**Kick-off: 5-inch FPV freestyle quadcopter**

Our catalogue customers fly acrobatics through video goggles and crash often. They want a 5-inch freestyle quadcopter that arrives built and tuned, takes their own battery and action camera, and can be repaired at a kitchen table. We plan 2,000 a year.

It flies on a 6S pack (25.2 V full) of up to 290 g with an XT60 plug, held by two 20 mm straps. It also carries an action camera of up to 160 g, whose two-finger foot takes an M5 bolt. Each rotor must give 17 N in bursts of a few seconds. Without pack and action camera, the craft weighs 550 g at most. With propellers and antennas on, it fits a case of 310 x 350 x 140 mm inside.

The digital video set is given. Its transmitter measures 32.5 x 30.5 x 14.5 mm, has M2 threads on a 25.5 mm square and gives off 12 W. Its case must stay below 90 °C in flight at 35 °C air. The camera is 20 mm wide with M2 threads in its sides. Pilots set its tilt by hand anywhere from level to 35° up, and it must hold there. Flown into a flat wall, the craft must not touch it with the camera first.

It needs satellite positioning, a 915 MHz control link, two SMA video antennas, and lights that show from both sides and from below. Settings are changed over USB-C without opening the body.

A broken arm must be replaceable with hand tools, without soldering, and dealers want to stock few kinds of spares.

The catalogue price is 480 euros, which leaves 250 euros for parts and assembly. Tooling has to pay for itself within the first year's sales.

The designer's answer:

**What the loads ask for**

The heaviest craft is 0.500 kg by my estimate, plus 0.29 kg of pack and 0.16 kg of action camera: 0.950 kg. Four rotors at 17 N give 68 N, so it pulls 68 / (0.950 x 9.81) = 7.3 g. That puts 21 N on the battery's seat and 12 N on the action camera's mount. Crashes will be worse, but I can't put one number on them. I give them short load paths and cheap spares. Whether that is enough, crash tests have to show.

**Where the four rotors go**

The propellers are 129.5 mm across and turn at the height of the body, so the discs must pass beside it. A small square with motors 139 mm apart would bring each disc to within 5 mm of the centreline, through the camera. A square of 178.8 mm clears the body, but is 308 mm long in a 310 mm case, with motors 126 mm from the centre. I keep 178.8 mm across and close up to 139 mm fore and aft. The discs then pass 9.5 mm from each other and about 5 mm from the body, and the motors sit 113 mm out.

**Arms that can be thrown away**

A one-piece frame saves screws, but one broken arm scraps it. I use four separate arms, clamped between a 3 mm bottom plate and a 2 mm brace. A key between their roots shares a blow among all four. The arms are flat, with plain holes, so turning one over makes the other hand: one spare fits every corner.

Carbon-fibre laminate would be much stiffer. The 250 euros decide for phenolic laminate, routed from sheet, which needs no moulds. It also doesn't conduct, so a chafed motor wire doesn't short to the frame. At 6 mm thick, an arm sees 17 N x 72 mm / (12.3 x 6² / 6 mm³) = 17 MPa near its root. Even tripled at a screw hole, that stays below the roughly 100 MPa that handbooks give cloth-filled phenolic in bending. Flex is the price: at an assumed 7 GPa the tip rises about 2 mm at full thrust. The craft has to arrive tuned, so I must measure the arms' resonance first. If the controller can't filter it, the arms have to be stiffer.

**Getting 17 N from a rotor**

I estimate that this three-bladed propeller needs about 28,000 rpm and 0.19 N m for 17 N. A motor wound for 1,500 rpm/V reaches only 27,000 rpm unloaded on a pack sagged to 18 V. I take 1,960 rpm/V, which gives 4.87 mN m per ampere. The propeller then draws 0.19 / 0.00487 = 39 A, against the motor's 45 A peak and the speed controller's 55 A a channel. The motor's lasting torque is 0.12 N m, so full thrust is for bursts only.

The stator is bought, 22 x 7 mm. We make the base, bell cap and shaft by turning and milling, and bond 14 magnets into a mild-steel ring. The 3.99 mm journal slides through two 684 bearings by hand, so a pilot can pull the bell without a press. A screw, shim and O-ring close the lower end. Full thrust slightly exceeds the O-ring's estimated 15 N of preload, so the rotor may lift some 0.02 mm. A thicker shim must squeeze the ring harder and bring the preload above 17 N, and I want that tested.

Four M3 x 10 screws hold each motor from below, through a soft TPU foot. Steel sleeves in the foot carry their clamp. Without them the foot would creep, the screws would lose their grip and their tips would rise toward the winding, only 0.9 mm above.

**A nose that spares the camera**

The camera hangs between two milled 7075 cheeks. Moulded cheeks would be cheaper, but these carry small threads and take hard knocks. Their points stand 3 mm ahead of the camera at its worst tilt. Each chin bears on the end of a prong of the bottom plate, so a frontal blow doesn't rest on M2 screws in shear.

A second screw on each side runs in an arc slot that allows 0 to 40°. Silicone dampers, squeezed 0.4 mm, hold the angle. Tilted fully, the camera's lower rear corner dips 2.9 mm below the plate's top face, so the prongs leave a 20.8 mm slot for it. A turned bar ties the cheeks together and carries the TPU action-camera mount.

**Heat, boards and wires**

Inside the closed body, the transmitter's 12 W would warm the boards. I lay it on the bottom plate and bring an aluminium pedestal up through a window to it. The fins hang below, in the moving air beside the propellers' wash. The pad between costs 12 W x 0.0004 m / (6 W/mK x 268 mm²) = 3 K. With the heat sink bare, I estimate 46 K in all above the air.

Bare fins, and the rim, which gets about as hot, would burn a hand just after a hot flight, at about 78 °C. A guard of printed PA12, glued to the fins' edges, keeps fingers off. Its 1.2 mm bars lie under the fins and leave the gaps between them open. A wall 1 mm thick follows the rim where the arms don't shield it, and the bottom plate reaches out over the rim's wings. I allow a tenth of the cooling for all this: 43 K / 0.9 + 3 K = 51 K above the air. The guard gets hot too, but PA12 gives its heat up slowly: by my estimate, skin meets about 50 °C on it, against 80 °C on the metal.

The two control boards stack on a 20 mm square. All motor and battery leads are soldered on top of the lower board before the upper one goes on. Three wires from each motor run along the arm under a taped cover. The battery's two 12 AWG leads pass over the transmitter to the XT60 behind the top plate.

**Skin and tail**

The side panels are moulded polycarbonate, 1.4 mm thick, and clip over the standoffs. Milky diffusers fill their slots, with twelve LEDs behind each, and ten more shine down through a lens under the nose. Screws into metal have dry thread-lock patches, because liquid thread lock cracks polycarbonate.

The tail holds the satellite module, receiver, battery plug and both antenna jacks. It has leaning holes, hollows and thin jaws, and a mould for it would need several slides. With tooling to be repaid in a year, I print it in PA12. It pushes onto the rear standoffs.

**Putting it together, and taking it apart**

Arms, key and brace go under the plate first, then standoffs, motors and feet. The lower board, buzzer, transmitter and filled tail follow. The heat sink comes with its guard glued on, and the transmitter's four screws go in through the guard's wide slots. After soldering come the upper board, belly light, camera cage, side panels and top plate. Antennas and propellers go on last.

To change an arm, the top plate comes off so that the stack's nuts can be held. The taped cover is peeled off, and the motor comes off its four screws but stays on its wires. The brace's eight screws come out, and the arm drops. It can't slide outward, because the lens and heat sink stand beside the roots.

**Check against the brief**

- Mass, 550 g: not shown yet. I budget 485 g and estimate 500 g, only 9% under the limit, to be weighed.
- Case, 310 x 350 x 140 mm: met, at 273 x 308 x 118 mm over propellers and antennas.
- 17 N a rotor: to be tested, in bursts.
- Pack and straps: the slots are 25 mm long and 2.7 mm high; met. The 21 N and 12 N are to be tested.
- Action camera: its fork has 3.2 mm gaps for fingers about 3 mm thick, and a 5.3 mm bore for the M5 bolt; met.
- Tilt, 0 to 35°: met, with 40°. Holding it through knocks is to be tested. At 40° the camera's top edge stands over 2 mm above the cheeks' edge beside it, exposed to branches and rough ground. The cheeks' upper edge has to be raised past it before release.
- Wall: met. With the craft level, the propellers and front feet touch first, then the cheeks, 3 mm ahead of the camera. Pitched 30° nose down, the propellers and motors still touch first, but the cheeks lose their lead if the camera is set level. Their raised edge must win that back too.
- Transmitter below 90 °C: about 86 °C estimated at 35 °C air, to be tested in flight. 5 K of that is my allowance for the guard, and only the test can show what it really adds. On the bench there is no wash. So, with the motors stopped, the flight controller switches off the transmitter's 9 V supply when it gets too hot, at the price of the picture. The cut-off temperature, and how hot the guard feels then, have to be tested. I must also confirm that the transmitter reports its temperature over its serial lead.
- Positioning, control link, antennas and lights: all fitted; range to be tested.
- USB-C without opening the body: not surely met, through a window in the right side below the front strap. It is 12.6 mm wide, so a plug grip of 12.35 mm only just fits. That leaves 0.125 mm a side, less than the 0.15 mm I allow for moulding, and the board sits on soft grommets. The openings in panel, diffuser and LED strip must be wider, and reach lower too, since only 0.05 mm is left below the grip.
- Arm without soldering: met, though slowly.
- Few spares: met in part. One arm serves four corners, but cheeks, inserts, panels, diffusers and propellers still come in two hands. We pack these as pairs, with each diffuser already glued into its panel, which makes four kinds out of ten, though a pilot may then pay for a side he doesn't need.
- 250 euros and tooling: not costed. Phenolic sheet, the single arm and the printed tail serve them. Parts, assembly and moulds still have to be priced, and the moulds set against 2,000 sales, before any tool is ordered.

Two more trade-offs are mine. The electronics in the tail, and a pack that lies over both straps, leave the loaded craft's balance about 9 mm behind the middle, so the rear rotors carry some 57% in hover. The blades' trailing edge is 0.9 mm thick so that the mould fills, which I estimate costs 8% more torque than a sharp one.

design.py (build123d, millimetres) builds the pieces and their assembly, and ends with product, the parts list, where each made piece names the folder of its shop programs. Part 1 of 3:

FILE: design.py
"""5-inch, 6S FPV freestyle quadcopter on a squashed-X frame. The nose points to -x; the craft's right side is +y."""
import functools
import math

from build123d import *

# ---------------------------------------------------------------- frame
MOTOR_X, MOTOR_Y = 69.5, 89.4
ARM_ANGLE = 53.5
BRACE_T, ARM_T, DECK_T, TOP_T = 2, 6, 3, 2
STANDOFF_D, STANDOFF_L, STANDOFF_TAP, BAR_TAP, SPACER_CHAMFER = 5, 22, 8, 6, 0.3
M3_CORE, M2_CORE = 2.5, 1.6
ARM_Z = 3
DECK_Z = ARM_Z + ARM_T
FLOOR_Z = DECK_Z + DECK_T
TOP_Z = FLOOR_Z + STANDOFF_L
ROOF_Z = TOP_Z + TOP_T
M3_CLEAR, M2_CLEAR, CSK_D, PRESS_NUT_HOLE = 3.2, 2.2, 6, 4.2
POST_X, POST_Y = 24.8, 13.1
REAR_POST_X, REAR_POST_Y = 77.5, 12.1
STACK_PITCH = 20  # the 20 x 20 pattern of compact stacks
MOTOR_PCD, MOTOR_RELIEF = 16, 7  # the 16 mm M3 pattern of 22-size motors
KEY_W, KEY_LUG, WAIST_Y = 10, 5, 20.5
FIT, MOULD_PLAY = 0.05, 0.15
CHIN_X, CHIN_BEVEL = -70, 0.8  # each cheek's chin bears on the end of its prong, so that the screws take no blow in shear

# Outlines are corners (u, v) or (u, v, radius); those of symmetric pieces give one half.
ARM_PAD = [(15, 5.3, 2), (10.4, 9.2, 3), (4, 9.5, 4), (0, 8.3, 4), (-4, 9.5, 4), (-8.6, 9.2, 4), (-15, 6.4, 15), (-30, 5.3, 60)]
ARM_INNER_EDGE = [(-60, 5.3, 100), (-80, 6.6, 30)]
ARM_OUTER_EDGE = [(-72, -6, 20), (-60, -5.3, 100)]
ARM_HEEL = [(22, FIT, 2), (30, 10, 4), (29.2, 20, 15)]
BRACE_EDGE = [(27, 6, 4), (29.3, 11, 4), (28.5, 19, 3), (17.6, 29.8, 1.5), (7.2, WAIST_Y, 2)]
BRACE_WINDOW = 8
DECK_EDGE = [(-50, 0, 6), (-53, 10.4, 3), (CHIN_X + FIT, 10.4, 1), (CHIN_X + FIT, 17.2, 1), (-48, 17.2, 20), (-25, 22.3, 1.5), (-22.5, 19, 2), (22.5, 19, 2),
             (26.5, 21.3, 2), (31, 20.3, 1), (32.6, 28.6, 1), (37.8, 28.6, 1), (42.4, 18.2, 8), (59, 17, 30), (81, 16.3, 2)]  # ears cover the heat sink's wings
PLUG_WINDOW, SINK_WINDOW = (10, 7), (18, 16)  # for the belly light's plug and the heat sink's pedestal
TOP_EDGE = [(-39.2, 17.2, 1), (-21, 16.9, 8), (-14, 14.7, 8), (14.5, 14.7, 5), (19, 16.9, 5), (29, 16.9, 8), (37, 14.2, 10), (64, 14.2, 10),
            (73, 16.3, 6), (81.2, 16.3, 3.5)]
PAD_T, ACCENT_T = 2, 1.5
PAD_EDGE = [(-31, 0, 0.8), (-22, 4.6, 10), (-4, 8, 20), (17.5, 12.2, 0.8), (18.8, 7.2, 1), (29.5, 4.8, 4), (39, 7.8, 0.8), (40.5, 3.6, 1), (53.5, 2.9, 3),
            (65.5, 9.6, 3), (72, 10.4, 0.5), (62.5, 0, 1)]
PAD_OPENING = [(-22, 0, 0.5), (-3, 4.2, 20), (13, 7.8, 0.8), (17, 4, 4), (29.5, 1.6, 3), (35.5, 3.6, 0.8), (38.3, 0, 1)]
ACCENT_EDGE = [(-8.4, 0.9, 0.5), (0, 1.5, 8), (11.8, 4.3, 0.8), (16.8, 0, 0.8)]

COVER_FROM, COVER_TO, COVER_H, COVER_WALL = -76.5, -16.5, 4.2, 1.1
COVER_BASE, COVER_CROWN = 10, 7.4
FOOT_START, FOOT_TONGUE, FOOT_RIM = 1, 1, 9.4
FOOT_SLEEVE_D = 4.5  # steel sleeves carry the motor screws' clamp through the soft tongue
FOOT_ROWS = [(0, 9.9, 20.5), (ARM_Z, 11.8, 23.5), (7.5, 11.5, 22.5), (FOOT_RIM, 10.7, 19.5)]  # height, half width, nose

# ---------------------------------------------------------------- camera cage
CHEEK_IN, CHEEK_OUT = 12.2, 17.2
CHEEK_TOP = 38
CHEEK_POINT, CHEEK_BROW, CHEEK_CROWN, CHEEK_STEP = (-84.4, 19.5), (-76.6, 33), (-54.5, CHEEK_TOP), (-40.4, CHEEK_TOP)
CHEEK_CHIN = (-73.7, DECK_Z)
CHEEK_TAIL, CHEEK_HEEL = (-31.8, 29.8), (-49, 13)
CHEEK_EDGE = [CHEEK_POINT, CHEEK_CHIN, (CHIN_X, DECK_Z), (CHIN_X, FLOOR_Z, 1.1), (-50.4, FLOOR_Z), CHEEK_HEEL, (-50, 25, 2), CHEEK_TAIL, (-28.8, 31.9),
              (-28.8, TOP_Z), (CHEEK_STEP[0], TOP_Z, 1.1), CHEEK_STEP, CHEEK_CROWN, CHEEK_BROW]
CHEEK_BEVELS = [(CHEEK_STEP, CHEEK_CROWN, 1), (CHEEK_CROWN, CHEEK_BROW, 1), (CHEEK_BROW, CHEEK_POINT, 2.4), (CHEEK_POINT, CHEEK_CHIN, 1)]
CHEEK_INNER_BEVEL = 1.2
NOTCH_APEX, NOTCH_Y = (-63.4, 22.2), 15
INSERT_Y, INSERT_PEAK = 16, 18.5
INSERT_EDGE = [(-78.8, 19.8, 1.2), (-72.6, 13, 1.2), (-68.5, 13, 1.2), (-67, 14, 1.2), (-51.2, 13.6, 1.05), (-65.8, 22.2, 2.2), (-42.6, 29.6, 1.2),
               (-42.6, 36, 1.2), (-54, 36, 1.2), (-72.6, 30.4, 1.2)]
INSERT_CROWN = [(-70.6, 22.2), (-69.8, 21.4), (-69, 22.4), (-69.8, 23.2)]
CHEEK_WINDOW = [(-67.2, 30.4, 0.8), (-61, 27.2, 0.8), (-57.6, 27.2, 0.8), (-61.4, 32.8, 0.8)]
INSERT_HOOKS = [(-76.5, 20.3, -1), (-44, 31.4, 1)]  # x of the edge that each catches behind, z, and the way its barb points
HOOK_T, HOOK_W, HOOK_BARB, HOOK_NOSE, HOOK_SLOT = 1.05, 2.2, 0.35, 1.7, (2, 4)
PRY_X, PRY_NOTCH = -57, (2.6, 0.8)
CHEEK_SCREWS_X, CHEEK_SCREW_Y, CHEEK_TAP = (-65, -60), 14.1, 5.8
EAR_X, EAR_Y, EAR_T = -33.7, 14.5, 2
BAR_X, BAR_Z = -52.5, 33.2
HEAD_RECESS, HEAD_Y = 4.2, 13.8
NOSE_SCREW = (-54.5, 21.3)
SHOULDER_D, SHOULDER_L, SHOULDER_HEAD = 2, 1.1, 3  # the panel's screw seats on the cheek, and leaves the plastic unloaded
PIVOT_X, PIVOT_Z, TILT, TILT_MOST = -66, 22, 25, 40
STOP_R, STOP_W, LUG_R, LUG_D = 5.5, 2.2, 5, 2
DAMPER_D, DAMPER_BOSS_D, DAMPER_SQUEEZE = 16.5, 8, 0.4
CAMERA_W, CAMERA_H, CAMERA_BACK, CAMERA_FRONT, HOOD_FRONT = 20, 19.5, 8.5, 7.3, 12.5
PRONG_X, PRONG_Z, PRONG_R = -41.2, 45.7, 7.5  # action-camera fork: 15 mm prongs, 3.2 mm gaps, M5 bolt
PRONG_T, PRONG_GAP, FORK_W, BARREL_R = 3.2, 3.2, 19, 4.2
PRONG_BORE, BAR_BORE = 5.3, STANDOFF_D + 0.3
NUT_POCKET, NUT_POCKET_DEPTH = 7.8, 3  # grips an M5 nut of ISO 4032, 8 across flats

# ---------------------------------------------------------------- side panels and lights
PANEL_WALL, DIFFUSER_T = 1.4, 1.2
PANEL_LOW, PANEL_HIGH = 11, 35
STRAP_Z = TOP_Z - 2.7  # the lower edge of the slots for the battery straps
# x; y at the foot; three creases (y, z); y at the head
PANEL_ROWS = [(-80, 16.9, (17.0, 17), (17.2, 22.3), (17.0, 27), 16.6), (-62, 16.9, (17.0, 17), (17.2, 22.3), (17.0, 27), 16.6),
              (-50, 17.0, (18.0, 16), (18.4, 23.5), (17.4, 28), 16.6), (-34, 18.6, (20.3, 17), (20.9, 25.8), (18.6, 30), 16.7),
              (-21.5, 20.4, (21.7, 17.5), (21.7, 26.2), (20.0, 30.3), 16.7), (-12.5, 21.0, (22.0, 18), (21.1, 26.2), (19.6, 29), 15.9),
              (12.5, 21.4, (22.4, 18.3), (21.1, 26.2), (19.6, 29), 15.9), (21, 20.6, (21.8, 19), (21.4, 25.5), (20.2, 29.5), 16.7),
              (27.5, 19.8, (21.2, 18.5), (21.3, 25), (20.0, 29.8), 16.7), (38, 18.3, (20.2, 18), (20.6, 25.8), (18.6, 29.5), 15.6),
              (52, 17.2, (19.4, 16.5), (20.2, 24), (18.3, 29), 15.6), (73, 16.2, (17.8, 16.5), (19.1, 23), (17.8, 30.5), 16.4),
              (100, 15.4, (16.8, 16.5), (18.0, 23), (17.4, 30.5), 16.4)]
SEAM_X = 73.8
PANEL_TAB = [(SEAM_X, 22.2), (74.8, 23.5), (82.4, 23.8), (82.4, 30), (SEAM_X, 30)]
WIRE_NOTCHES = [(-24.5, FLOOR_Z), (-22, 14.7), (-13.6, 14.7), (-11.8, 12.4), (11.8, 12.4), (15, 15.3), (23.3, 15.3), (26.5, FLOOR_Z)]
PANEL_EDGE = [(-62.2, 22.1, 1), (-48.6, 13.2), (-46, FLOOR_Z), *WIRE_NOTCHES, (SEAM_X, FLOOR_Z), *PANEL_TAB, (65, STRAP_Z), (39.6, STRAP_Z), (37.3, TOP_Z),
              (14.2, TOP_Z), (12.6, STRAP_Z), (-12.6, STRAP_Z), (-14.2, TOP_Z), (-28.5, TOP_Z), (-28.5, 31.7), (-31.6, 29.5)]
LIGHT_SLOTS = [[(-30.8, 20.3), (-27.6, 20.3), (-23.2, 23.9), (-9, 23.9), (-9, 25.5), (-24, 25.7), (-28.2, 21.9), (-30.8, 21.9)],
               [(13.8, 17), (21, 17.2), (23.6, 19.7), (25.8, 19.7), (25.8, 21), (23, 21), (20.3, 18.6), (13.8, 18.5)],
               [(31.8, 19.3), (35.6, 19.3), (40, 23.7), (48.3, 23.7), (48.3, 25.2), (39.2, 25.2), (34.9, 20.7), (31.8, 20.7)],
               [(50.5, 19.8), (54.8, 15.4), (66, 16), (65, 17.7), (55.6, 17.4), (52.3, 20.8)],
               [(-48.8, 22), (-46.6, 20.3), (-43.4, 22.2), (-43.6, 23.1), (-48.4, 23.1)],
               [(62.2, 21.2), (65.2, 20.8), (65, 23)]]
SLASH_W, SLASH_LEAN = 1.7, 2.2
SLASH_ROWS = [(6, (-9.2, 13.9), (3.35, 0.05), 3.1), (3, (-38, 16.5), (2.1, -1.3), 2.2)]  # count, first corner, step, height
FACET_RISE = 0.45
RAISED_FACETS = [[(49.2, 25.6), (54, 22.2), (61, 23.4), (72.4, 23.6), (68.5, 29.7), (54, 29.2)], [(26.3, 33.5), (37.2, 26.4), (35.6, 33.5)],
                 [(14.6, 32.8), (20.6, 29), (19, 33.5)], [(-21, 29.8), (-14.6, 32.9), (-18.5, 33.5)],
                 [(-51, 24.2), (-33.7, 26.2), (-23.8, 29.6), (-21.8, 33.2), (-31, 28.9)], [(-49.8, 15.4), (-48.2, 13.6), (-45.6, 12.6), (-41, 17)]]
DIFFUSER_EDGE = [(-48.6, 15.6), (-41, 15.2), (-35, 12.9), (-29, 12.9), (-24, 15.6), (-12.5, 15.6), (-10.5, 12.9), (10.5, 12.9), (14, 16), (27, 16), (29, 14.4),
                 (54, 14.4), (67.2, 15.6), (67.2, 25.5), (62, 26.9), (-41, 26.9), (-49.6, 24.8), (-49.6, 19)]
CLIPS = [(-POST_X, POST_Y, 28.1), (POST_X, POST_Y, 28.1), (REAR_POST_X, REAR_POST_Y, 24.1)]  # a panel's three standoffs, and each clip's underside
CLIP_H, CLIP_WALL, CLIP_ROOT, CLIP_REACH, BARB, BARB_BEHIND = 3, 1.2, 5.1, 3, 0.65, 1.7  # from the standoff's middle
STRIP_FROM, STRIP_TO, STRIP_W, STRIP_T, STRIP_Y, STRIP_Z = -38.5, 47, 11, 0.8, 16.5, 21
TONGUES, TONGUE_W = [(-45, STRIP_FROM), (STRIP_TO, 61)], 6.2  # they carry LEDs out to the end slots
STRIP_LEDS = [-42, -27.5, -19.5, -12, -4, 4, 16, 23, 35, 43.5, 51.5, 58.5]  # behind the slots
STRIP_PINS, STRIP_PIN_D, STRIP_PLUG_X, STRIP_PLUG_V = [-23.5, 10, 39.3], 1.2, -34, 2.7
PLUG_H, PLUG_OUT = 6.3, 1.4  # where a lead leaves its JST SH plug: above the board of an upright socket, beyond the edge at a side one
LENS_H, LENS_WALL, LENS_RECESS = 3.6, 1.2, 2
FRONT_LENS = [(-57, 15.2, 2), (-32, 25.4, 1), (-30.8, 19, 3)]
FRONT_WING = [(-47, 17, 0.6), (-32.6, 17, 0.8), (-33.4, 22.8, 0.8)]
BELLY_SIZE, BELLY_T, BELLY_X, BELLY_SCREW_Y = 20, 0.8, -43.8, 13.8
BELLY_LEDS = [(3.7 * k, y) for y in (5, -6) for k in range(-2, 3)]

# ---------------------------------------------------------------- tail
TAIL_WALL, TAIL_NECK, TAIL_FLOOR, TAB_SEAT_Y = 1.8, 8.6, 13.3, 15.9
TAIL_GRIP_D, TAIL_SLIT = STANDOFF_D - 0.1, 0.6  # its sleeves grip the rear standoffs, and are slit so that they push on by hand
TAIL_RIDGE, TAIL_SLOPE, TAIL_END = (106, 36.6), 30, 125.8
TAIL_ROWS = [(74, [(15.6, 7), (16.4, 12), (19.0, 23.3), (17.0, 33.6), (13, 36)]), (82, [(15.3, 6.4), (16.4, 12), (18.6, 23.5), (17.0, 33.8), (11, 36)]),
             (97, [(15.0, 6.2), (16.0, 12), (18.2, 23.5), (18.2, 34.2), (9.5, 36.6)]), (101, [(14.8, 11.5), (15.7, 13), (17.8, 23.5), (18.3, 34), (9.5, 36.6)]),
             (106, [(14.5, 11.5), (15.2, 13), (17.0, 23.5), (17.2, 33.6), (10.5, 36.6)]), (114, [(14.0, 11.5), (14.6, 13), (15.7, 22.5), (15.8, 29), (10.5, 32)]),
             (TAIL_END, [(12.6, 21.3), (13.0, 21.8), (13.5, 22.5), (13.3, 23.3), (10.5, 25.2)])]
TAIL_ROOM = [(81, 5, 13.6, 16.0, 33.5), (95, 5, 13.6, 16.0, 33.5), (95.2, 8, 13.6, 16.0, 33.5), (100.5, TAIL_FLOOR, 13.6, 15.8, 33.5),
             (106, TAIL_FLOOR, 13.2, 15.0, 33.5), (113.4, TAIL_FLOOR, 12.6, 13.8, 28.5), (119, 18, 12.0, 12.8, 25)]  # x, floor, half width low and high, ceiling
TAIL_FINS = [[(86, [(14.6, 33.8), (15.8, 33.4), (15.4, 34.2)]), (98.5, [(8, 35.5), (17.6, 33.6), (12.6, 38)])],
             [(90.8, [(4.6, 36), (6.4, 36), (5.5, 36.4)]), (101, [(1, 36.4), (11, 35), (9.6, 38.2)]), (105.6, [(0.6, 36.3), (10, 35), (6, 36.7)])]]
XT60_X, XT60_TOP, XT60_L, XT60_W, XT60_H, XT60_PITCH = 86, 37.3, 15.8, 8.2, 16, 7.2  # XT60 panel plug
XT60_FLANGE_Z, XT60_SCREW_Y = 29.5, 10.6
SMA_SEAT, SMA_LEAN, SMA_WALL, SMA_HOLE, SMA_THREAD = (101.3, 13.9, 34.7), 21.5, 3, 6.6, 6.35  # SMA bulkhead, 1/4-36; its 6.5 hole is printed 6.6
GPS_SIZE, GPS_H, GPS_ALONG = 18, 6.4, 11.6
DIPOLE_X, DIPOLE_Z, DIPOLE_SPAN, DIPOLE_HUB = 103.3, 9, 151, 4
DIPOLE_STEM_D, DIPOLE_STEM_L = 3.6, 4.2  # the stem of its T lies in a slot of the tail, and stops it sliding
JAW_Y, JAW_W, JAW_T, JAW_ROOT, JAW_MOUTH, JAW_RELIEF = 10.5, 4, 0.8, 12.3, 3.6, 0.8  # two thin jaws hold it up
RECEIVER_X, RECEIVER_SIZE = 107.5, (11, 18, 3.5)

# ---------------------------------------------------------------- motor and propeller; heights are above the arm
BELL_D, RING_BORE, RING_FROM, RING_TO, RIM_Z, HUB_Z, BELL_INSIDE = 27.6, 25.6, 4.5, 15.5, 16.3, 18.5, 15.3
SPOKES = 6
BELL_WINDOW = [(5.2, -2.3, 0.8), (7.7, -3.8, 0.8), (11.7, -1.9, 0.8), (11.7, 1.9, 0.8), (7.7, 3.8, 0.8), (5.2, 2.3, 0.8)]
BELL_VENT = [(9.1, 0, 0.8), (11.7, -3.6, 0.8), (11.7, 3.6, 0.8)]
BASE_D, BASE_T, LEG_W, LEG_ROOT, TUBE_D, SEAT_D = 21, 3.2, 5.6, 5.5, 10.6, 12
STATOR_D, STATOR_H, STATOR_Z, TEETH, TOOTH_W, END_TURN = 22, 7, 6, 12, 1.8, 1.8
POLES, MAGNET_BORE, MAGNET_Z, MAGNET_L, MAGNET_ARC = 14, 22.4, 5.7, 7.6, 21
SPIGOT_Z, SPIGOT_BORE = MAGNET_Z + MAGNET_L, 23.9  # the magnets butt on the cap's spigot
SPACING_W, SPACING_H = 0.9, 1.2  # and stand between its teeth
BEARING_BORE, BEARING_D, BEARING_W = 4, 9, 4  # 684
INNER_RING_D, BALL_D, RING_GAP = 5.6, 1.3, 0.05
BEARINGS_Z, BEARING_SEAT_D = (2.5, 9), BEARING_D - 0.008
JOURNAL_D = BEARING_BORE - 0.01  # ground to 4 f6: it slides through both 684 bearings by hand, and the O-ring can preload them
TUBE_TOP = BEARINGS_Z[1] + BEARING_W
SHAFT_FROM, SHAFT_TO, SHAFT_D, COLLAR_D, THREAD_FROM = 1.15, 31.7, 5, 5.6, 23  # M5 propeller shaft
SHAFT_SEAT_D, SHAFT_TAP, SHIM_T = SHAFT_D + 0.03, 6.5, 0.5
FLANGE_D, FLANGE_Z = 7, 13.8  # the shaft's flange takes the propeller nut's pull
PROP_D, PROP_HUB_D, PROP_HUB_H, PROP_BORE = 129.5, 12.6, 6.5, 5.05
# radius, half chord in plan, height of the leading and of the trailing edge, thickness: about 3.8 inch pitch from radius 35 out
BLADE_ROWS = [(3.5, 3.0, 4.4, 2.2, 3.6), (12, 5.4, 6.3, 0.7, 2.7), (19.5, 6.5, 7.7, 0.5, 2.1), (27, 6.5, 7.4, 0.9, 1.65), (34.5, 6.1, 6.5, 1.2, 1.4),
              (42, 5.6, 5.6, 1.5, 1.25), (49.5, 5.0, 4.9, 1.7, 1.15), (57, 4.3, 4.3, 2.0, 1.1), (65.5, 3.5, 3.7, 2.1, 1.1)]
# place on the chord, from -1 at the trailing edge to 1 at the round nose, and share of the thickness there
AEROFOIL = [(-1, 0), (-0.7, 0.6), (-0.4, 0.85), (0, 0.98), (0.4, 1), (0.7, 0.97), (0.9, 0.85), (0.975, 0.55)]
ROOT_FILLET = 1.5
TRAILING_EDGE, EDGE_BEVEL = 0.9, 0.4  # this edge and the tip are as thin as the mould fills in PC
# name, side along x and y, sense seen from above (1: anticlockwise), where one blade points
ROTORS = [("front left", -1, -1, -1, 110), ("rear left", 1, -1, 1, 67), ("rear right", 1, 1, -1, 59), ("front right", -1, 1, 1, 11)]

# ---------------------------------------------------------------- electronics and cooling
BOARD_L, BOARD_W, BOARD_T, BOARD_HOLE, BOARD_CORNER = 42, 30, 1.6, 4, 2
GROMMET_D, GROMMET_LOW, GROMMET_H = 6, 3.2, 7
STACK_Z = FLOOR_Z + 1.5
ESC_Z, FC_Z = STACK_Z + GROMMET_H - GROMMET_LOW - BOARD_T, STACK_Z + GROMMET_H + GROMMET_LOW  # the grommets' long ends meet between the boards
USB_W, USB_H, USB_Z = 12.6, 6.6, FC_Z + BOARD_T + 1.65  # room for a USB-C plug's 12.35 x 6.5 grip
PHASE_PADS_X, PHASE_PAD_Y, PAD_H = (14.6, 17.6, 20.6), 11, 0.3
BATTERY_PAD_X, BATTERY_PAD_Y, BATTERY_PAD = 24.5, 6.6, 4.4  # on tabs that stand out behind the flight controller
CAP_X, CAP_Z, CAP_D, CAP_L, SADDLE_L, SADDLE_W = 33.5, 18.5, 10, 20, 8, 6
VTX_X, VTX_SIZE, VTX_PITCH = 55.3, (32.5, 30.5, 14.5), 25.5  # the 25.5 x 25.5 M2 pattern of video units
SINK_EDGE = [(30.8, 19, 3), (32.4, 27.5, 1), (37, 27.5, 1), (41, 19, 8), (50, 16.1, 20), (73.8, 16, 2)]
SINK_BASE, SINK_RIM_H, SINK_RIM_Y, SINK_H = 1.5, 3.6, 15, 6
FINS, FIN_T, FIN_PITCH = 7, 1, 3
GUARD_EDGE = [(30.8, 19, 3), (33, 28.65, 1), (37.7, 28.65, 2), (41.85, 19.95, 7), (50.2, 17.25, 19), (75, 17.15, 2)]  # open toward the arms
GUARD_T, GUARD_GAP = 1.2, 1.8
PEDESTAL, THERMAL_PAD_T = tuple(size - 0.6 for size in SINK_WINDOW), 0.4  # the pad is 0.5 thick before it is squeezed
BUZZER_X, BUZZER_D, BUZZER_H = -31, 9, 5.5
# The middles of the flight controller's sockets: every plug pulls out between the standoffs
FC_FRONT_PLUGS = {"LED": -7, "ESC": 4.4, "buzzer": 8.4}  # the buzzer's is on the underside
FC_REAR_PLUGS = {"tail": -5, "video": 5.9}

CORNERS = [(-1, -1), (1, -1), (1, 1), (-1, 1)]
SIDES = (-1, 1)
ARM_POSTS = [(i * POST_X, j * POST_Y) for i, j in CORNERS]
REAR_POSTS = [(REAR_POST_X, j * REAR_POST_Y) for j in SIDES]
STACK_HOLES = [(i * STACK_PITCH / 2, j * STACK_PITCH / 2) for i, j in CORNERS]
VTX_HOLES = [(VTX_X + i * VTX_PITCH / 2, j * VTX_PITCH / 2) for i, j in CORNERS]
BELLY_HOLES = [(BELLY_X, j * BELLY_SCREW_Y) for j in SIDES]
CHEEK_HOLES = [(x, j * CHEEK_SCREW_Y) for j in SIDES for x in CHEEK_SCREWS_X]
EAR_HOLES = [(EAR_X, j * EAR_Y) for j in SIDES]
MOTOR_HOLES = [(i * MOTOR_PCD / 8 ** 0.5, j * MOTOR_PCD / 8 ** 0.5) for i, j in CORNERS]
UP = (Align.CENTER, Align.CENTER, Align.MIN)
DOWN = (Align.CENTER, Align.CENTER, Align.MAX)
OUT = (0, 1, 0)


# ================================================================ sketch helpers
def outline(corners, plane=Plane.XY):
    """A face through corners (u, v) or (u, v, radius)."""
    points, edges, ends = [Vector(c[0], c[1]) for c in corners], [], []
    for k, (corner, here) in enumerate(zip(corners, points)):
        if len(corner) < 3:
            ends.append((here, here))
            continue
        back, on = (points[k - 1] - here).normalized(), (points[(k + 1) % len(points)] - here).normalized()
        half = math.acos(back.dot(on)) / 2
        reach = corner[2] / math.tan(half)
        ends.append((here + back * reach, here + on * reach))
        edges.append(Edge.make_three_point_arc(ends[-1][0], here + (back + on).normalized() * (corner[2] / math.sin(half) - corner[2]), ends[-1][1]))
    edges += [Edge.make_line(a[1], b[0]) for a, b in zip(ends, ends[1:] + ends[:1])]
    face = Face(Wire(edges))
    return plane * (face if face.normal_at().Z > 0 else -face)


def symmetric(half):
    """The whole outline from the half on one side of the u axis."""
    return [*half, *((c[0], -c[1], *c[2:]) for c in reversed(half) if c[1])]


def grown(corners, by):
    """The outline moved outward by so much, inward if negative."""
    points = [Vector(c[0], c[1]) for c in corners]
    sense = math.copysign(1, sum(a.cross(b).Z for a, b in zip(points, points[1:] + points[:1])))
    moved = []
    for k, (corner, here) in enumerate(zip(corners, points)):
        a, b = (here - points[k - 1]).normalized(), (points[(k + 1) % len(points)] - here).normalized()
        shift = Vector(a.Y + b.Y, -a.X - b.X) * (sense * by / (1 + a.dot(b)))
        moved.append((here.X + shift.X, here.Y + shift.Y, *(r + by * math.copysign(1, sense * a.cross(b).Z) for r in corner[2:])))
    return moved


def side(y):
    """The plane at y, with u along x and v along z."""
    return Plane.XZ.offset(-y)


def at(x, y, z):
    return Location((x, y, z))


def from_below(x, y, z):
    return Location((x, y, z), (180, 0, 0))


def facing_out(x, y, z):
    """A place whose z points to +y, for holes into a side."""
    return Location((x, y, z), (-90, 0, 0))


def round_pivot(radius, tilt):
    """The point so far ahead of the camera's pivot, at that tilt."""
    return PIVOT_X - radius * math.cos(math.radians(tilt)), PIVOT_Z + radius * math.sin(math.radians(tilt))


def on_arm(x, y, *radius):
    """A point of the rear right quarter, in the arm's own coordinates."""
    local = Vector(x - MOTOR_X, y - MOTOR_Y).rotate(Axis.Z, -ARM_ANGLE)
    return (local.X, local.Y, *radius)


def turned(profile):
    """The half section (radius, height) of a round piece."""
    return outline(profile, Plane.XZ)


def mirrored(piece):
    with BuildPart() as other:
        add(mirror(piece, Plane.XZ, mode=Mode.PRIVATE))
    return other.part


# ================================================================ frame
def arm_outline():
    root = [(7.2, WAIST_Y, 2), (KEY_W / 2 + FIT, WAIST_Y), (KEY_W / 2 + FIT, KEY_LUG, 2), (KEY_W / 2 + KEY_LUG + FIT, FIT, 1), *ARM_HEEL]
    return [*ARM_PAD, *ARM_INNER_EDGE, *(on_arm(*c) for c in root), *ARM_OUTER_EDGE, *((u, -v, r) for u, v, r in reversed(ARM_PAD))]


ARM_ROOT_HOLES = [on_arm(POST_X, POST_Y), on_arm(*STACK_HOLES[2])]


def make_arm():
    with BuildPart() as arm:
        extrude(outline(arm_outline()), ARM_T)
        with Locations(*MOTOR_HOLES, *ARM_ROOT_HOLES):
            Hole(M3_CLEAR / 2)
        Hole(MOTOR_RELIEF / 2)
    return arm.part


def make_arm_key():
    """Lies between the front and the rear arms, so that a blow on one is shared by all four."""
    half = [(KEY_W / 2 + KEY_LUG, 0, 1), (KEY_W / 2, KEY_LUG, 1.8), (KEY_W / 2, WAIST_Y), (-KEY_W / 2, WAIST_Y), (-KEY_W / 2, KEY_LUG, 1.8), (-KEY_W / 2 - KEY_LUG, 0, 1)]
    with BuildPart() as key:
        extrude(outline(symmetric(half)), ARM_T)
    return key.part


def make_brace():
    half = [*BRACE_EDGE, *((-u, v, r) for u, v, r in reversed(BRACE_EDGE))]
    with BuildPart() as brace:
        extrude(outline(symmetric(half)), BRACE_T)
        Hole(BRACE_WINDOW / 2)
        with Locations(*[(x, y, BRACE_T) for x, y in ARM_POSTS + STACK_HOLES]):
            CounterSinkHole(M3_CLEAR / 2, CSK_D / 2, counter_sink_angle=90)
    return brace.part


def make_bottom_plate():
    with BuildPart() as plate:
        extrude(outline(symmetric(DECK_EDGE)), DECK_T)
        nose = CHIN_X + FIT
        extrude(outline([(nose - 1, DECK_T - CHIN_BEVEL - 1), (nose + CHIN_BEVEL + 1, DECK_T + 1), (nose - 1, DECK_T + 1)], side(0)), 20, both=True, mode=Mode.SUBTRACT)
        with BuildSketch():
            for x, window in ((BELLY_X, PLUG_WINDOW), (VTX_X, SINK_WINDOW)):
                with Locations((x, 0)):
                    RectangleRounded(*window, 2)
        extrude(amount=DECK_T, mode=Mode.SUBTRACT)
        with Locations(*ARM_POSTS, *REAR_POSTS):
            Hole(M3_CLEAR / 2)
        with Locations(*STACK_HOLES):
            Hole(PRESS_NUT_HOLE / 2)
        with Locations(*VTX_HOLES, *BELLY_HOLES, *CHEEK_HOLES):
            Hole(M2_CLEAR / 2)
    return plate.part


def make_top_plate():
    with BuildPart() as plate:
        extrude(outline(symmetric(TOP_EDGE)), TOP_T)
        with Locations(*[(x, y, TOP_T) for x, y in ARM_POSTS + REAR_POSTS]):
            CounterSinkHole(M3_CLEAR / 2, CSK_D / 2, counter_sink_angle=90)
        with Locations(*EAR_HOLES):
            Hole(M3_CLEAR / 2)
    return plate.part


def spacer(length, thread, core, depth):
    with BuildPart() as post:
        Cylinder(STANDOFF_D / 2, length, align=UP)
        chamfer(post.edges().filter_by(GeomType.CIRCLE), SPACER_CHAMFER)
        Hole(core / 2)
        with Locations(Location((0, 0, length)), Location((0, 0, 0), (180, 0, 0))):
            Cylinder(thread / 2, depth, align=DOWN, mode=Mode.SUBTRACT)
    return post.part


def make_standoff():
    return spacer(STANDOFF_L, 3, M3_CORE, STANDOFF_TAP)


def make_cage_bar():
    return spacer(2 * CHEEK_IN, 2, M2_CORE, BAR_TAP)


def make_battery_pad():
    with BuildPart() as pad:
        extrude(outline(symmetric(PAD_EDGE)), PAD_T)
        extrude(outline(symmetric(PAD_OPENING)), PAD_T, mode=Mode.SUBTRACT)
    return pad.part


def make_pad_accent():
    with BuildPart() as accent:
        extrude(outline(symmetric(ACCENT_EDGE)), ACCENT_T)
    return accent.part


def make_wire_cover():
    lean = (COVER_BASE - COVER_CROWN) / 2 / COVER_H
    inside, room = COVER_BASE / 2 - COVER_WALL, COVER_H - COVER_WALL
    half = [(COVER_BASE / 2, 0), (COVER_CROWN / 2, COVER_H, 0.8)]
    way = [(inside, 0), (inside - lean * room, room, 0.4)]
    section = [*half, *((-c[0], *c[1:]) for c in reversed(half)), *((-c[0], *c[1:]) for c in way), *reversed(way)]
    with BuildPart() as cover:
        extrude(outline(section, Plane.YZ.offset(COVER_FROM)), COVER_TO - COVER_FROM)
        extrude(outline([(COVER_FROM, 0), (COVER_TO, 0), (COVER_TO - 0.2, 5), (COVER_FROM + 0.2, 5)], side(0)), COVER_BASE, both=True, mode=Mode.INTERSECT)
    return cover.part


def make_foot():
    """A bumper round the arm's tip, with a thin tongue under all four motor screws."""
    def row(z, half, nose):
        start = FOOT_START + abs(z - ARM_Z) * 0.04
        return outline(symmetric([(start, half - 0.8, 0.8), (8, half, 10), (nose - 6.5, half - 2.2, 8), (nose, 3, 3.5)]), Plane.XY.offset(z))

    socket = symmetric([*ARM_PAD[:3], (-2, 8)])
    with BuildPart() as foot:
        loft([row(*r) for r in FOOT_ROWS], ruled=True)
        extrude(outline(grown(socket, 0.1), Plane.XY.offset(ARM_Z)), FOOT_RIM, taper=-1, mode=Mode.SUBTRACT)
        extrude(outline(symmetric([(4, 7.4), (-3.5, 9.1, 2), (-9.2, 9.1, 3.4)]), Plane.XY.offset(ARM_Z - FOOT_TONGUE)), FOOT_TONGUE)
        with Locations(*MOTOR_HOLES):
            Hole(FOOT_SLEEVE_D / 2)
            Cylinder(3.1, ARM_Z - FOOT_TONGUE, align=UP, mode=Mode.SUBTRACT)
        Hole(MOTOR_RELIEF / 2)
        extrude(outline(symmetric([(19.2, 2.2, 0.8), (16.8, 4.2, 0.6)])), FOOT_RIM - 2, taper=1, mode=Mode.SUBTRACT)  # lets the nose give
    return foot.part


# ================================================================ camera cage
LUGS = [round_pivot(LUG_R, TILT_MOST / 2 + j * 90) for j in SIDES]


def stop_slot(width, plane):
    """The stop screw's way, from level to the greatest tilt."""
    with BuildSketch(plane) as slot:
        SlotArc(Edge.make_three_point_arc(*(round_pivot(STOP_R, t) for t in (0, TILT_MOST / 2, TILT_MOST))), width)
    return slot.sketch


def hook_slots(plane):
    with BuildSketch(plane) as slots:
        with Locations(*[(x - way * HOOK_SLOT[0] / 2, z) for x, z, way in INSERT_HOOKS]):
            RectangleRounded(*HOOK_SLOT, 0.8)
    return slots.sketch


def notch_outline():
    """The vee that takes the side panel's nose; it runs out behind the cheek."""
    apex = Vector(NOTCH_APEX)
    low, high = (apex + (Vector(c) - apex) * f for c, f in ((CHEEK_HEEL, 1.6), (CHEEK_TAIL, 1.25)))
    return [(*NOTCH_APEX, 1.1), (low.X, low.Y), (high.X, low.Y), (high.X, high.Y)]


def bevel_section(a, b, size, y, way):
    """The section of a 45 degree bevel along the edge from a to b, on the face at y."""
    along = (Vector(b[0], 0, b[1]) - Vector(a[0], 0, a[1])).normalized()
    inward, start = Vector(-along.Z, 0, along.X), Vector(a[0], y, a[1]) - along * 4
    corners = [start + inward * (size + 1) + Vector(0, way, 0), start - inward + Vector(0, way, 0), start - inward - Vector(0, way * (size + 1), 0)]
    return Face(Wire.make_polygon(corners)), math.dist(a, b) + 8, along


@functools.cache
def make_right_cheek():
    with BuildPart() as cheek:
        extrude(outline(CHEEK_EDGE, side(CHEEK_IN)), CHEEK_OUT - CHEEK_IN, dir=OUT)
        for a, b, size in CHEEK_BEVELS:
            extrude(*bevel_section(a, b, size, CHEEK_OUT, 1), mode=Mode.SUBTRACT)
        extrude(*bevel_section(CHEEK_BROW, CHEEK_POINT, CHEEK_INNER_BEVEL, CHEEK_IN, -1), mode=Mode.SUBTRACT)
        extrude(outline(notch_outline(), side(NOTCH_Y)), 5, dir=OUT, mode=Mode.SUBTRACT)
        extrude(outline(INSERT_EDGE, side(INSERT_Y)), 5, dir=OUT, mode=Mode.SUBTRACT)
        extrude(outline(CHEEK_WINDOW, side(CHEEK_IN)), 5, dir=OUT, mode=Mode.SUBTRACT)
        extrude(hook_slots(side(CHEEK_IN)), 5, dir=OUT, mode=Mode.SUBTRACT)
        extrude(stop_slot(STOP_W, side(CHEEK_IN)), 5, dir=OUT, mode=Mode.SUBTRACT)
        extrude(stop_slot(HEAD_RECESS, side(HEAD_Y)), 5, dir=OUT, mode=Mode.SUBTRACT)
        with Locations(facing_out(PIVOT_X, CHEEK_OUT, PIVOT_Z), facing_out(BAR_X, CHEEK_OUT, BAR_Z)):
            CounterBoreHole(1.05, HEAD_RECESS / 2, CHEEK_OUT - HEAD_Y)
        with Locations(*[facing_out(x, CHEEK_OUT, z) for x, z in LUGS]):
            Hole(LUG_D / 2)
        with Locations(facing_out(NOSE_SCREW[0], CHEEK_OUT, NOSE_SCREW[1])):
            Hole(0.8)  # M1.6
        with Locations((EAR_X, EAR_Y, TOP_Z)):
            Hole(1.5, 7)  # M3
        with Locations(*[(x, CHEEK_SCREW_Y, FLOOR_Z) for x in CHEEK_SCREWS_X]):
            Cylinder(1, CHEEK_TAP, align=UP, mode=Mode.SUBTRACT)  # M2
            Cylinder(M2_CORE / 2, CHEEK_TAP + 1, align=UP, mode=Mode.SUBTRACT)
    return cheek.part


def make_left_cheek():
    return mirrored(make_right_cheek())


@functools.cache
def make_right_insert():
    """A red cut jewel over the cage's screws. Two hooks snap behind the cheek; with the front one pressed back beside the lens, a blade in the notch lifts it off."""
    def facets(base, crown, peak):
        return loft([outline(base, side(CHEEK_OUT - 0.1)), outline(crown, side(peak))], ruled=True, mode=Mode.PRIVATE)

    with BuildPart() as insert:
        extrude(outline(grown(INSERT_EDGE, -0.1), side(INSERT_Y)), CHEEK_OUT - INSERT_Y, dir=OUT)
        add(facets([(-77.9, 19.9), (-72.2, 13.7), (-65.2, 22.6), (-72.2, 29.8)], INSERT_CROWN, INSERT_PEAK))
        add(facets([(-70.5, 14.8), (-54.6, 14.5), (-66, 21.8)], [(-66.6, 16.4), (-62.5, 16.2), (-65.4, 18.2)], INSERT_PEAK - 0.4))
        add(facets([(-71.4, 30), (-64.8, 23.6), (-43.4, 30.2), (-43.4, 35.3), (-53.9, 35.3)],
                   [(-65.5, 29.2), (-64, 27.6), (-45.6, 32.3), (-45.6, 33.3), (-53.5, 32.8)], INSERT_PEAK - 0.5))
        with Locations((PRY_X, INSERT_Y, INSERT_EDGE[4][1])):
            Box(PRY_NOTCH[0], 6, 2 * PRY_NOTCH[1] + 0.4, mode=Mode.SUBTRACT)
        play, ledge, tip = 0.1, CHEEK_IN - FIT, CHEEK_IN - HOOK_NOSE
        hook = [(-play - HOOK_T, INSERT_Y), (-play, INSERT_Y), (-play, ledge), (HOOK_BARB, ledge), (HOOK_BARB, ledge - 0.8), (-play, tip), (-HOOK_T - FIT, tip)]
        for x, z, way in INSERT_HOOKS:
            extrude(outline([(x + way * u, y) for u, y in hook], Plane.XY.offset(z)), HOOK_W / 2, both=True)
    return insert.part


def make_left_insert():
    return mirrored(make_right_insert())


def make_camera_damper():
    """On the camera's pivot, with -x toward the middle of the stop slot. Its boss, drawn free, presses on the camera and holds the tilt"""
    thick = CHEEK_IN - CAMERA_W / 2
    with BuildPart() as damper:
        Cylinder(DAMPER_D / 2, thick, align=UP)
        Cone(DAMPER_BOSS_D / 2 - DAMPER_SQUEEZE, DAMPER_BOSS_D / 2, DAMPER_SQUEEZE, align=DOWN)
        with Locations(*[(0, j * LUG_R, thick) for j in SIDES]):
            Cylinder(LUG_D / 2, 2, align=UP)
        Hole(M2_CLEAR / 2)
        with BuildSketch():
            SlotArc(Edge.make_circle(STOP_R, start_angle=180 - TILT_MOST / 2, end_angle=180 + TILT_MOST / 2), 2.4)
        extrude(amount=thick, mode=Mode.SUBTRACT)
    return damper.part


def nut_pocket():
    """For an M5 nut, in the left prong."""
    with BuildSketch(side(-FORK_W / 2)) as pocket:
        with Locations((PRONG_X, PRONG_Z)):
            RegularPolygon(NUT_POCKET / 2, 6, major_radius=False, rotation=30)
    return pocket.sketch


def make_camera_mount():
    front, back, seat = PRONG_X - PRONG_R, PRONG_X + PRONG_R, ROOF_Z + EAR_T
    with BuildPart() as mount:
        with BuildSketch(Plane.XZ):
            add(outline([(front, PRONG_Z), (front, 38.6, 5), (BAR_X - BARREL_R - 0.4, 37.4, 3), (BAR_X - BARREL_R - 0.4, BAR_Z), (BAR_X, BAR_Z),
                         (PRONG_X, ROOF_Z + 0.5), (back - 0.8, ROOF_Z + 0.5), (back - 0.8, PRONG_Z)]))
            with Locations((PRONG_X, PRONG_Z)):
                Circle(PRONG_R)
        extrude(amount=FORK_W / 2, both=True)
        with Locations(*[(PRONG_X, j * (PRONG_T + PRONG_GAP) / 2, PRONG_Z) for j in SIDES]):
            Box(40, PRONG_GAP, 40, mode=Mode.SUBTRACT)
        with BuildSketch(Plane.XZ):  # the saddle, from the bar to the top plate
            add(outline([(BAR_X, BAR_Z + BARREL_R), (BAR_X, BAR_Z - 2), (TOP_EDGE[0][0] - 0.3, TOP_Z), (TOP_EDGE[0][0] - 0.3, ROOF_Z), (-38, ROOF_Z), (-38, seat), (-46, seat)]))
            with Locations((BAR_X, BAR_Z)):
                Circle(BARREL_R)
        extrude(amount=CHEEK_IN - 0.2, both=True)
        extrude(outline(symmetric([(-40.1, CHEEK_OUT + 0.4, 1), (-30.3, CHEEK_OUT + 0.4, 3), (-30.3, 10.5, 2), (-33.6, 8, 2)]), Plane.XY.offset(ROOF_Z)), EAR_T)
        with Locations(*EAR_HOLES):
            Hole(1.7)
        with Locations(facing_out(BAR_X, 0, BAR_Z)):
            Cylinder(BAR_BORE / 2, 40, mode=Mode.SUBTRACT)
        with Locations(facing_out(PRONG_X, 0, PRONG_Z)):
            Cylinder(PRONG_BORE / 2, 40, mode=Mode.SUBTRACT)
        extrude(nut_pocket(), NUT_POCKET_DEPTH, dir=OUT, mode=Mode.SUBTRACT)
    return mount.part


# ================================================================ side panels and lights
@functools.cache
def flank(inset):
    """All that lies inboard of the right panel's faceted face, moved in by inset."""
    sections = []
    for x, foot, *creases, head in PANEL_ROWS:
        face = [(foot, -4), (foot, PANEL_LOW), *creases, (head, PANEL_HIGH), (head, 50)]
        sections.append(Wire.make_polygon([(x, 0, -4), *((x, y - inset, z) for y, z in face), (x, 0, 50)]))
    return Solid.make_loft(sections, ruled=True)


def light_slots():
    slashes = [[(x + k * dx + u, z + k * dz + v) for u, v in ((0, 0), (SLASH_W, 0), (SLASH_W + SLASH_LEAN * h / 3, h), (SLASH_LEAN * h / 3, h))]
               for count, (x, z), (dx, dz), h in SLASH_ROWS for k in range(count)]
    return LIGHT_SLOTS + slashes


def usb_window():
    """Through the right side, open to the strap's slot"""
    with BuildSketch(side(10)) as window:
        with Locations((0, USB_Z + USB_H / 2)):
            RectangleRounded(USB_W, 2 * USB_H, 1)
    return window.sketch


def clip_gaps():
    """The room between each clip's two barbed arms, with the rib that seats on the standoff"""
    jaw, rib = STANDOFF_D / 2 + FIT, 0.6
    half = [(jaw, rib), (CLIP_ROOT, rib), (CLIP_ROOT, jaw), (-BARB_BEHIND, jaw), (-BARB_BEHIND, jaw - BARB), (-BARB_BEHIND - 0.3, jaw - BARB), (-CLIP_REACH - 0.3, jaw + 0.3)]
    return [outline(symmetric(half), Plane((x, y, 0), x_dir=OUT, z_dir=(0, 0, 1))) for x, y, _ in CLIPS]


def side_panel(windows):
    with BuildPart() as clips:  # they snap over the standoffs
        for x, y, z in CLIPS:
            with BuildSketch(side(y + 7)):
                with Locations((x, z + CLIP_H / 2)):
                    Rectangle(STANDOFF_D + 2 * (FIT + CLIP_WALL), CLIP_H + 0.2)
            extrude(amount=7 + CLIP_REACH, taper=0.7)
        extrude(clip_gaps(), TOP_Z, mode=Mode.SUBTRACT)
        add(flank(PANEL_WALL / 2), mode=Mode.INTERSECT)
    with BuildPart() as panel:
        extrude(outline(PANEL_EDGE, side(10)), 15, dir=OUT)
        add(flank(0), mode=Mode.INTERSECT)
        with BuildPart():
            extrude([outline(facet, side(10)) for facet in RAISED_FACETS], 15, dir=OUT)
            add(flank(-FACET_RISE), mode=Mode.INTERSECT)
        add(flank(PANEL_WALL), mode=Mode.SUBTRACT)
        extrude([*(outline(slot, side(10)) for slot in light_slots()), *windows], 15, dir=OUT, mode=Mode.SUBTRACT)
        add(clips.part)
        with Locations(facing_out(NOSE_SCREW[0], NOTCH_Y, NOSE_SCREW[1])):
            Cylinder(2.65, 2, align=UP)
        with Locations(facing_out(NOSE_SCREW[0], 20, NOSE_SCREW[1])):
            CounterBoreHole(SHOULDER_D / 2 + 0.1, SHOULDER_HEAD / 2 + 0.1, 20 - NOTCH_Y - SHOULDER_L, 6)
    return panel.part


def make_right_panel():
    return side_panel(usb_window().faces())


def make_left_panel():
    return mirrored(side_panel([]))


def tongue_rooms():
    """Where the body narrows, the strip's tongues lie in openings of the diffuser's back"""
    with BuildPart() as rooms:
        with BuildSketch(side(10)):
            for start, end in TONGUES:
                with Locations(((start + end) / 2, STRIP_Z)):
                    RectangleRounded(end - start + 0.6, TONGUE_W + 0.5, 0.5)
        extrude(amount=-15)
        add(flank(PANEL_WALL - 0.1), mode=Mode.INTERSECT)
    return rooms.part


def side_diffuser(windows):
    """Its ribs fill the panel's slots; its three pins carry the LED strip."""
    with BuildPart() as diffuser:
        extrude(outline(DIFFUSER_EDGE, side(10)), 15, dir=OUT)
        add(flank(PANEL_WALL), mode=Mode.INTERSECT)
        with BuildPart():
            extrude([outline(grown(slot, -MOULD_PLAY), side(14)) for slot in light_slots()], 11, dir=OUT)
            add(flank(0.1), mode=Mode.INTERSECT)
        add(flank(PANEL_WALL + DIFFUSER_T), mode=Mode.SUBTRACT)
        add(tongue_rooms(), mode=Mode.SUBTRACT)
        for window in windows:
            extrude(window, 15, dir=OUT, mode=Mode.SUBTRACT)
        with BuildPart():
            with Locations(*[facing_out(x, STRIP_Y, STRIP_Z) for x in STRIP_PINS]):
                Cone(1.2, 1.35, 6, align=UP)
                Cylinder(STRIP_PIN_D / 2, STRIP_T - 0.1, align=DOWN)
            add(flank(PANEL_WALL + DIFFUSER_T / 2), mode=Mode.INTERSECT)
    return diffuser.part


def make_right_diffuser():
    return side_diffuser(usb_window().faces())


def make_left_diffuser():
    return mirrored(side_diffuser([]))

def make_led_strip():
    with BuildPart() as board:
        with BuildSketch():
            with Locations(((STRIP_FROM + STRIP_TO) / 2, 0)):
                Rectangle(STRIP_TO - STRIP_FROM, STRIP_W)
            for start, end in TONGUES:
                with Locations(((start + end) / 2, 0)):
                    Rectangle(end - start, TONGUE_W)
            with Locations((0, STRIP_Z - USB_Z)):
                RectangleRounded(USB_W, USB_H, 1, mode=Mode.SUBTRACT)
        extrude(amount=STRIP_T)
        with Locations(*[(x, 0) for x in STRIP_PINS]):
            Hole(STRIP_PIN_D / 2 + MOULD_PLAY)
    return board.part


def make_belly_board():
    with BuildPart() as board:
        Box(BELLY_SIZE, BELLY_SIZE, BELLY_T, align=UP)
    return board.part


def make_front_lens():
    """A smoked tray under the bottom plate; its wings fill the angle between plate and arms."""
    with BuildPart() as lens:
        extrude(outline(symmetric(FRONT_LENS)), -LENS_H, taper=2)
        with BuildSketch():
            with Locations((BELLY_X, 0)):
                RectangleRounded(BELLY_SIZE + 1, BELLY_SIZE + 1, 0.8)
        extrude(amount=LENS_WALL - LENS_H, mode=Mode.SUBTRACT)
        fillet(lens.edges(Select.LAST).group_by(Axis.Z)[0], 0.4)
        extrude([outline([(u, j * v, r) for u, v, r in FRONT_WING], Plane.XY.offset(-LENS_H)) for j in SIDES], LENS_H - LENS_WALL, mode=Mode.SUBTRACT)
        fillet(lens.edges(Select.LAST).group_by(Axis.Z)[-1], 0.4)
        with Locations(*[from_below(x, y, -LENS_H) for x, y in BELLY_HOLES]):
            CounterBoreHole(M2_CLEAR / 2, HEAD_RECESS / 2, LENS_RECESS)
    return lens.part


# ================================================================ video unit's cooling
FINS_Y = [FIN_PITCH * (k - (FINS - 1) / 2) for k in range(FINS)]


def pedestal_outline():
    with BuildSketch() as pedestal:
        with Locations((VTX_X, 0)):
            RectangleRounded(*PEDESTAL, 2)
    return pedestal.sketch


def make_heat_sink():
    with BuildPart() as sink:
        extrude(outline(symmetric(SINK_EDGE)), -SINK_RIM_H)
        with Locations((VTX_X, 0, -SINK_BASE)):
            Box(60, 2 * SINK_RIM_Y, SINK_H, align=DOWN, mode=Mode.SUBTRACT)
        with BuildSketch():
            with Locations(*[(VTX_X, y) for y in FINS_Y]):
                Rectangle(60, FIN_T)
            add(outline(symmetric(SINK_EDGE)), mode=Mode.INTERSECT)
        extrude(amount=-SINK_H)
        extrude(pedestal_outline(), DECK_T - THERMAL_PAD_T)
        with Locations(*VTX_HOLES):
            Hole(M2_CLEAR / 2)
    return sink.part


def make_sink_guard():
    """Keeps fingers off the hot fins and rim. Its bars lie along the fins' edges; the two wide slots let the video unit's screws through."""
    slots = [(FIN_PITCH * (k - FINS / 2 + 1), GUARD_GAP, SINK_H - SINK_BASE) for k in range(FINS - 1)] + [(j * 12.4, 5.3, SINK_H) for j in SIDES]
    with BuildPart() as guard:
        extrude(outline(symmetric(GUARD_EDGE), Plane.XY.offset(-SINK_H - GUARD_T)), SINK_H + GUARD_T - 0.2)
        extrude(outline(grown(symmetric(SINK_EDGE), 0.2), Plane.XY.offset(-SINK_H)), SINK_H, mode=Mode.SUBTRACT)
        for y, width, height in slots:
            with Locations((53, y, 0)):
                Box(38, width, 20, mode=Mode.SUBTRACT)
            with Locations((72, y, -SINK_H)):  # the air's way out at the back
                Box(10, width, height, align=(Align.MIN, Align.CENTER, Align.MIN), mode=Mode.SUBTRACT)
        with Locations(*[(35.5, j * y, 0) for j in SIDES for y in (18, 21, 24)]):
            Box(4, GUARD_GAP, 20, mode=Mode.SUBTRACT)
        with Locations(*REAR_POSTS):  # clears the tail screws' heads
            Hole(3.1)
    return guard.part


def make_thermal_pad():
    with BuildPart() as pad:
        extrude(pedestal_outline(), THERMAL_PAD_T)
    return pad.part


# ================================================================ tail
def antenna_seat(j):
    lean = math.tan(math.radians(SMA_LEAN))
    axis = Vector(lean, j * lean, 1).normalized()
    return Plane((SMA_SEAT[0], j * SMA_SEAT[1], SMA_SEAT[2]), x_dir=Vector(0, 1, 0).cross(axis), z_dir=axis)


GPS_SEAT = Location((TAIL_RIDGE[0], 0, TAIL_RIDGE[1]), (0, TAIL_SLOPE, 0)) * Location((GPS_ALONG, 0, 0.3 - GPS_H))


def xt60_outline(play=0.0):
    """The plug's section; the bevelled end is minus."""
    w, l = XT60_W / 2 + play, XT60_L / 2 + play
    return [(w, -l, 0.6), (w, l - 2.6, 1), (w - 2.6, l, 1), (2.6 - w, l, 1), (-w, l - 2.6, 1), (-w, -l, 0.6)]


@functools.cache
def make_tail():
    def section(x, half):
        return outline([*half, *((-y, z) for y, z in reversed(half))], Plane.YZ.offset(x))

    with BuildPart() as room:
        loft([section(x, [(low, floor), (high, 22.5), (high - 1.2, top - 1.5), (high - 5, top)]) for x, floor, low, high, top in TAIL_ROOM], ruled=True)
        with Locations((XT60_X, 0, XT60_FLANGE_Z)):
            Box(XT60_W + 2 * TAIL_WALL, 40, 10, align=UP, mode=Mode.SUBTRACT)
        with Locations(GPS_SEAT * Location((0, 0, -1.2))):
            Box(GPS_SIZE + 2.6, GPS_SIZE + 2.6, 12, align=UP, mode=Mode.SUBTRACT)
        with Locations(*[antenna_seat(j).offset(-SMA_WALL - 2).location for j in SIDES]):
            Cylinder(6, 10, align=UP, mode=Mode.SUBTRACT)
    with BuildPart() as tail:
        loft([section(*row) for row in TAIL_ROWS], ruled=True)
        with Locations(*[antenna_seat(j).location for j in SIDES]):
            Cone(3.6, 5.1, 5, align=DOWN)
        for j in SIDES:  # faceted fins run up to each antenna's seat
            for facets in TAIL_FINS:
                loft([outline([(j * y, z) for y, z in fin], Plane.YZ.offset(x)) for x, fin in facets], ruled=True)
        with Locations(*[antenna_seat(j).location for j in SIDES]):
            Cylinder(5.2, 6, align=UP, mode=Mode.SUBTRACT)
        extrude(outline([(98.5, 12), (99, 6.3), (106.5, 6.8), (108.6, 9.5), (108.6, 12)], side(-14.5)), 29, dir=OUT)  # the dipole's clip
        add(room.part, mode=Mode.SUBTRACT)
        with Locations((DECK_EDGE[-1][0] + 0.2, 0, FLOOR_Z)):
            Box(20, 50, 10, align=(Align.MAX, Align.CENTER, Align.MAX), mode=Mode.SUBTRACT)
        with Locations((TOP_EDGE[-1][0] + 0.2, 0, TOP_Z)):
            Box(20, 50, 10, align=(Align.MAX, Align.CENTER, Align.MIN), mode=Mode.SUBTRACT)
        with Locations((REAR_POST_X, 0, FLOOR_Z)):
            Box(9, 2 * TAIL_NECK, 30, align=UP, mode=Mode.SUBTRACT)
        with Locations(*[from_below(x, y, FLOOR_Z) for x, y in REAR_POSTS]):
            CounterSinkHole(TAIL_GRIP_D / 2, STANDOFF_D / 2 + 0.2, counter_sink_angle=60)
            Box(5, TAIL_SLIT, STANDOFF_L, align=(Align.MAX, Align.CENTER, Align.MAX), mode=Mode.SUBTRACT)
        with Locations((REAR_POST_X, 0, CLIPS[-1][2] + CLIP_H / 2)):  # lets the panels' rear clips through
            Box(STANDOFF_D + 2 * (CLIP_WALL + BARB + MOULD_PLAY), 2 * TAB_SEAT_Y + 1, CLIP_H + 0.7, mode=Mode.SUBTRACT)
        for j in SIDES:
            extrude(outline(grown([(70, 22.2), *PANEL_TAB, (70, 30)], 0.2), side(j * TAB_SEAT_Y)), 5, dir=(0, j, 0), mode=Mode.SUBTRACT)
        extrude(outline(xt60_outline(0.2), Plane((XT60_X, 0, XT60_FLANGE_Z - 1))), 12, mode=Mode.SUBTRACT)
        with Locations(*[(XT60_X, j * XT60_SCREW_Y, XT60_FLANGE_Z) for j in SIDES]):
            Cylinder(0.85, 5.1, align=UP, mode=Mode.SUBTRACT)
        for j in SIDES:
            with Locations(antenna_seat(j).location):
                Cylinder(SMA_HOLE / 2, 2 * SMA_WALL + 2, mode=Mode.SUBTRACT)
            with BuildSketch(antenna_seat(j).offset(-SMA_WALL)):  # keys the jack
                RegularPolygon(4.15, 6, major_radius=False)
            extrude(amount=-6, mode=Mode.SUBTRACT)
        with Locations(GPS_SEAT):
            Box(GPS_SIZE + 0.4, GPS_SIZE + 0.4, 12, align=UP, mode=Mode.SUBTRACT)
            Box(13, 13, 4, mode=Mode.SUBTRACT)
        seat = DIPOLE_HUB / 2 + 0.1
        with Locations(facing_out(DIPOLE_X, 0, DIPOLE_Z)):
            Cylinder(seat, 40, mode=Mode.SUBTRACT)
        with Locations((DIPOLE_X, 0, DIPOLE_Z)):
            Box(2 * seat, 40, 5, align=DOWN, mode=Mode.SUBTRACT)
            Box(10, DIPOLE_STEM_D + 0.4, 12, align=(Align.MAX, Align.CENTER, Align.CENTER), mode=Mode.SUBTRACT)  # for its stem and coax
        back, barb = DIPOLE_X + seat, DIPOLE_X - seat + JAW_MOUTH
        jaw = [(back, JAW_ROOT), (back, 8.3), (barb, 7.6), (barb, 7.4), (back + 0.1, 6.4), (back + JAW_T, 6.4), (back + JAW_T, JAW_ROOT)]
        with Locations(*[(back - JAW_RELIEF, j * JAW_Y, JAW_ROOT) for j in SIDES]):
            Box(JAW_T + 2 * JAW_RELIEF + 0.2, JAW_W + 2 * JAW_RELIEF, 8, align=(Align.MIN, Align.CENTER, Align.MAX), mode=Mode.SUBTRACT)
        extrude([outline(jaw, side(j * JAW_Y)) for j in SIDES], JAW_W / 2, both=True)
    return tail.part


# ================================================================ motor and propeller
def leg_gap():
    """The opening between two legs of the motor's base."""
    apex = LEG_W / 2 * 2 ** 0.5
    return [(apex, 0, LEG_ROOT), (apex + 10, -10, 2.2), (apex + 10, 10, 2.2)]


def make_motor_base():
    seat, low, high = BEARING_SEAT_D / 2, BEARINGS_Z[0] + BEARING_W, BEARINGS_Z[1]
    with BuildPart() as base:
        revolve(turned([(seat + 0.3, 0), (BASE_D / 2, 0), (BASE_D / 2, BASE_T), (SEAT_D / 2, BASE_T), (SEAT_D / 2, STATOR_Z), (TUBE_D / 2, STATOR_Z),
                        (TUBE_D / 2, TUBE_TOP - 0.2), (TUBE_D / 2 - 0.2, TUBE_TOP), (seat + 0.2, TUBE_TOP), (seat, TUBE_TOP - 0.2), (seat, high),
                        (seat - 0.5, high), (seat - 0.5, low), (seat, low), (seat, 0.3)]), Axis.Z)
        extrude([outline(leg_gap()).rotate(Axis.Z, 90 * k) for k in range(4)], BASE_T, mode=Mode.SUBTRACT)
        with Locations(*MOTOR_HOLES):
            Hole(1.5)  # M3
    return base.part


def bell_openings():
    return [outline(shape).rotate(Axis.Z, 360 / SPOKES * (k + turn)) for shape, turn in ((BELL_WINDOW, 0), (BELL_VENT, 0.5)) for k in range(SPOKES)]


TEETH_Z = SPIGOT_Z - SPACING_H
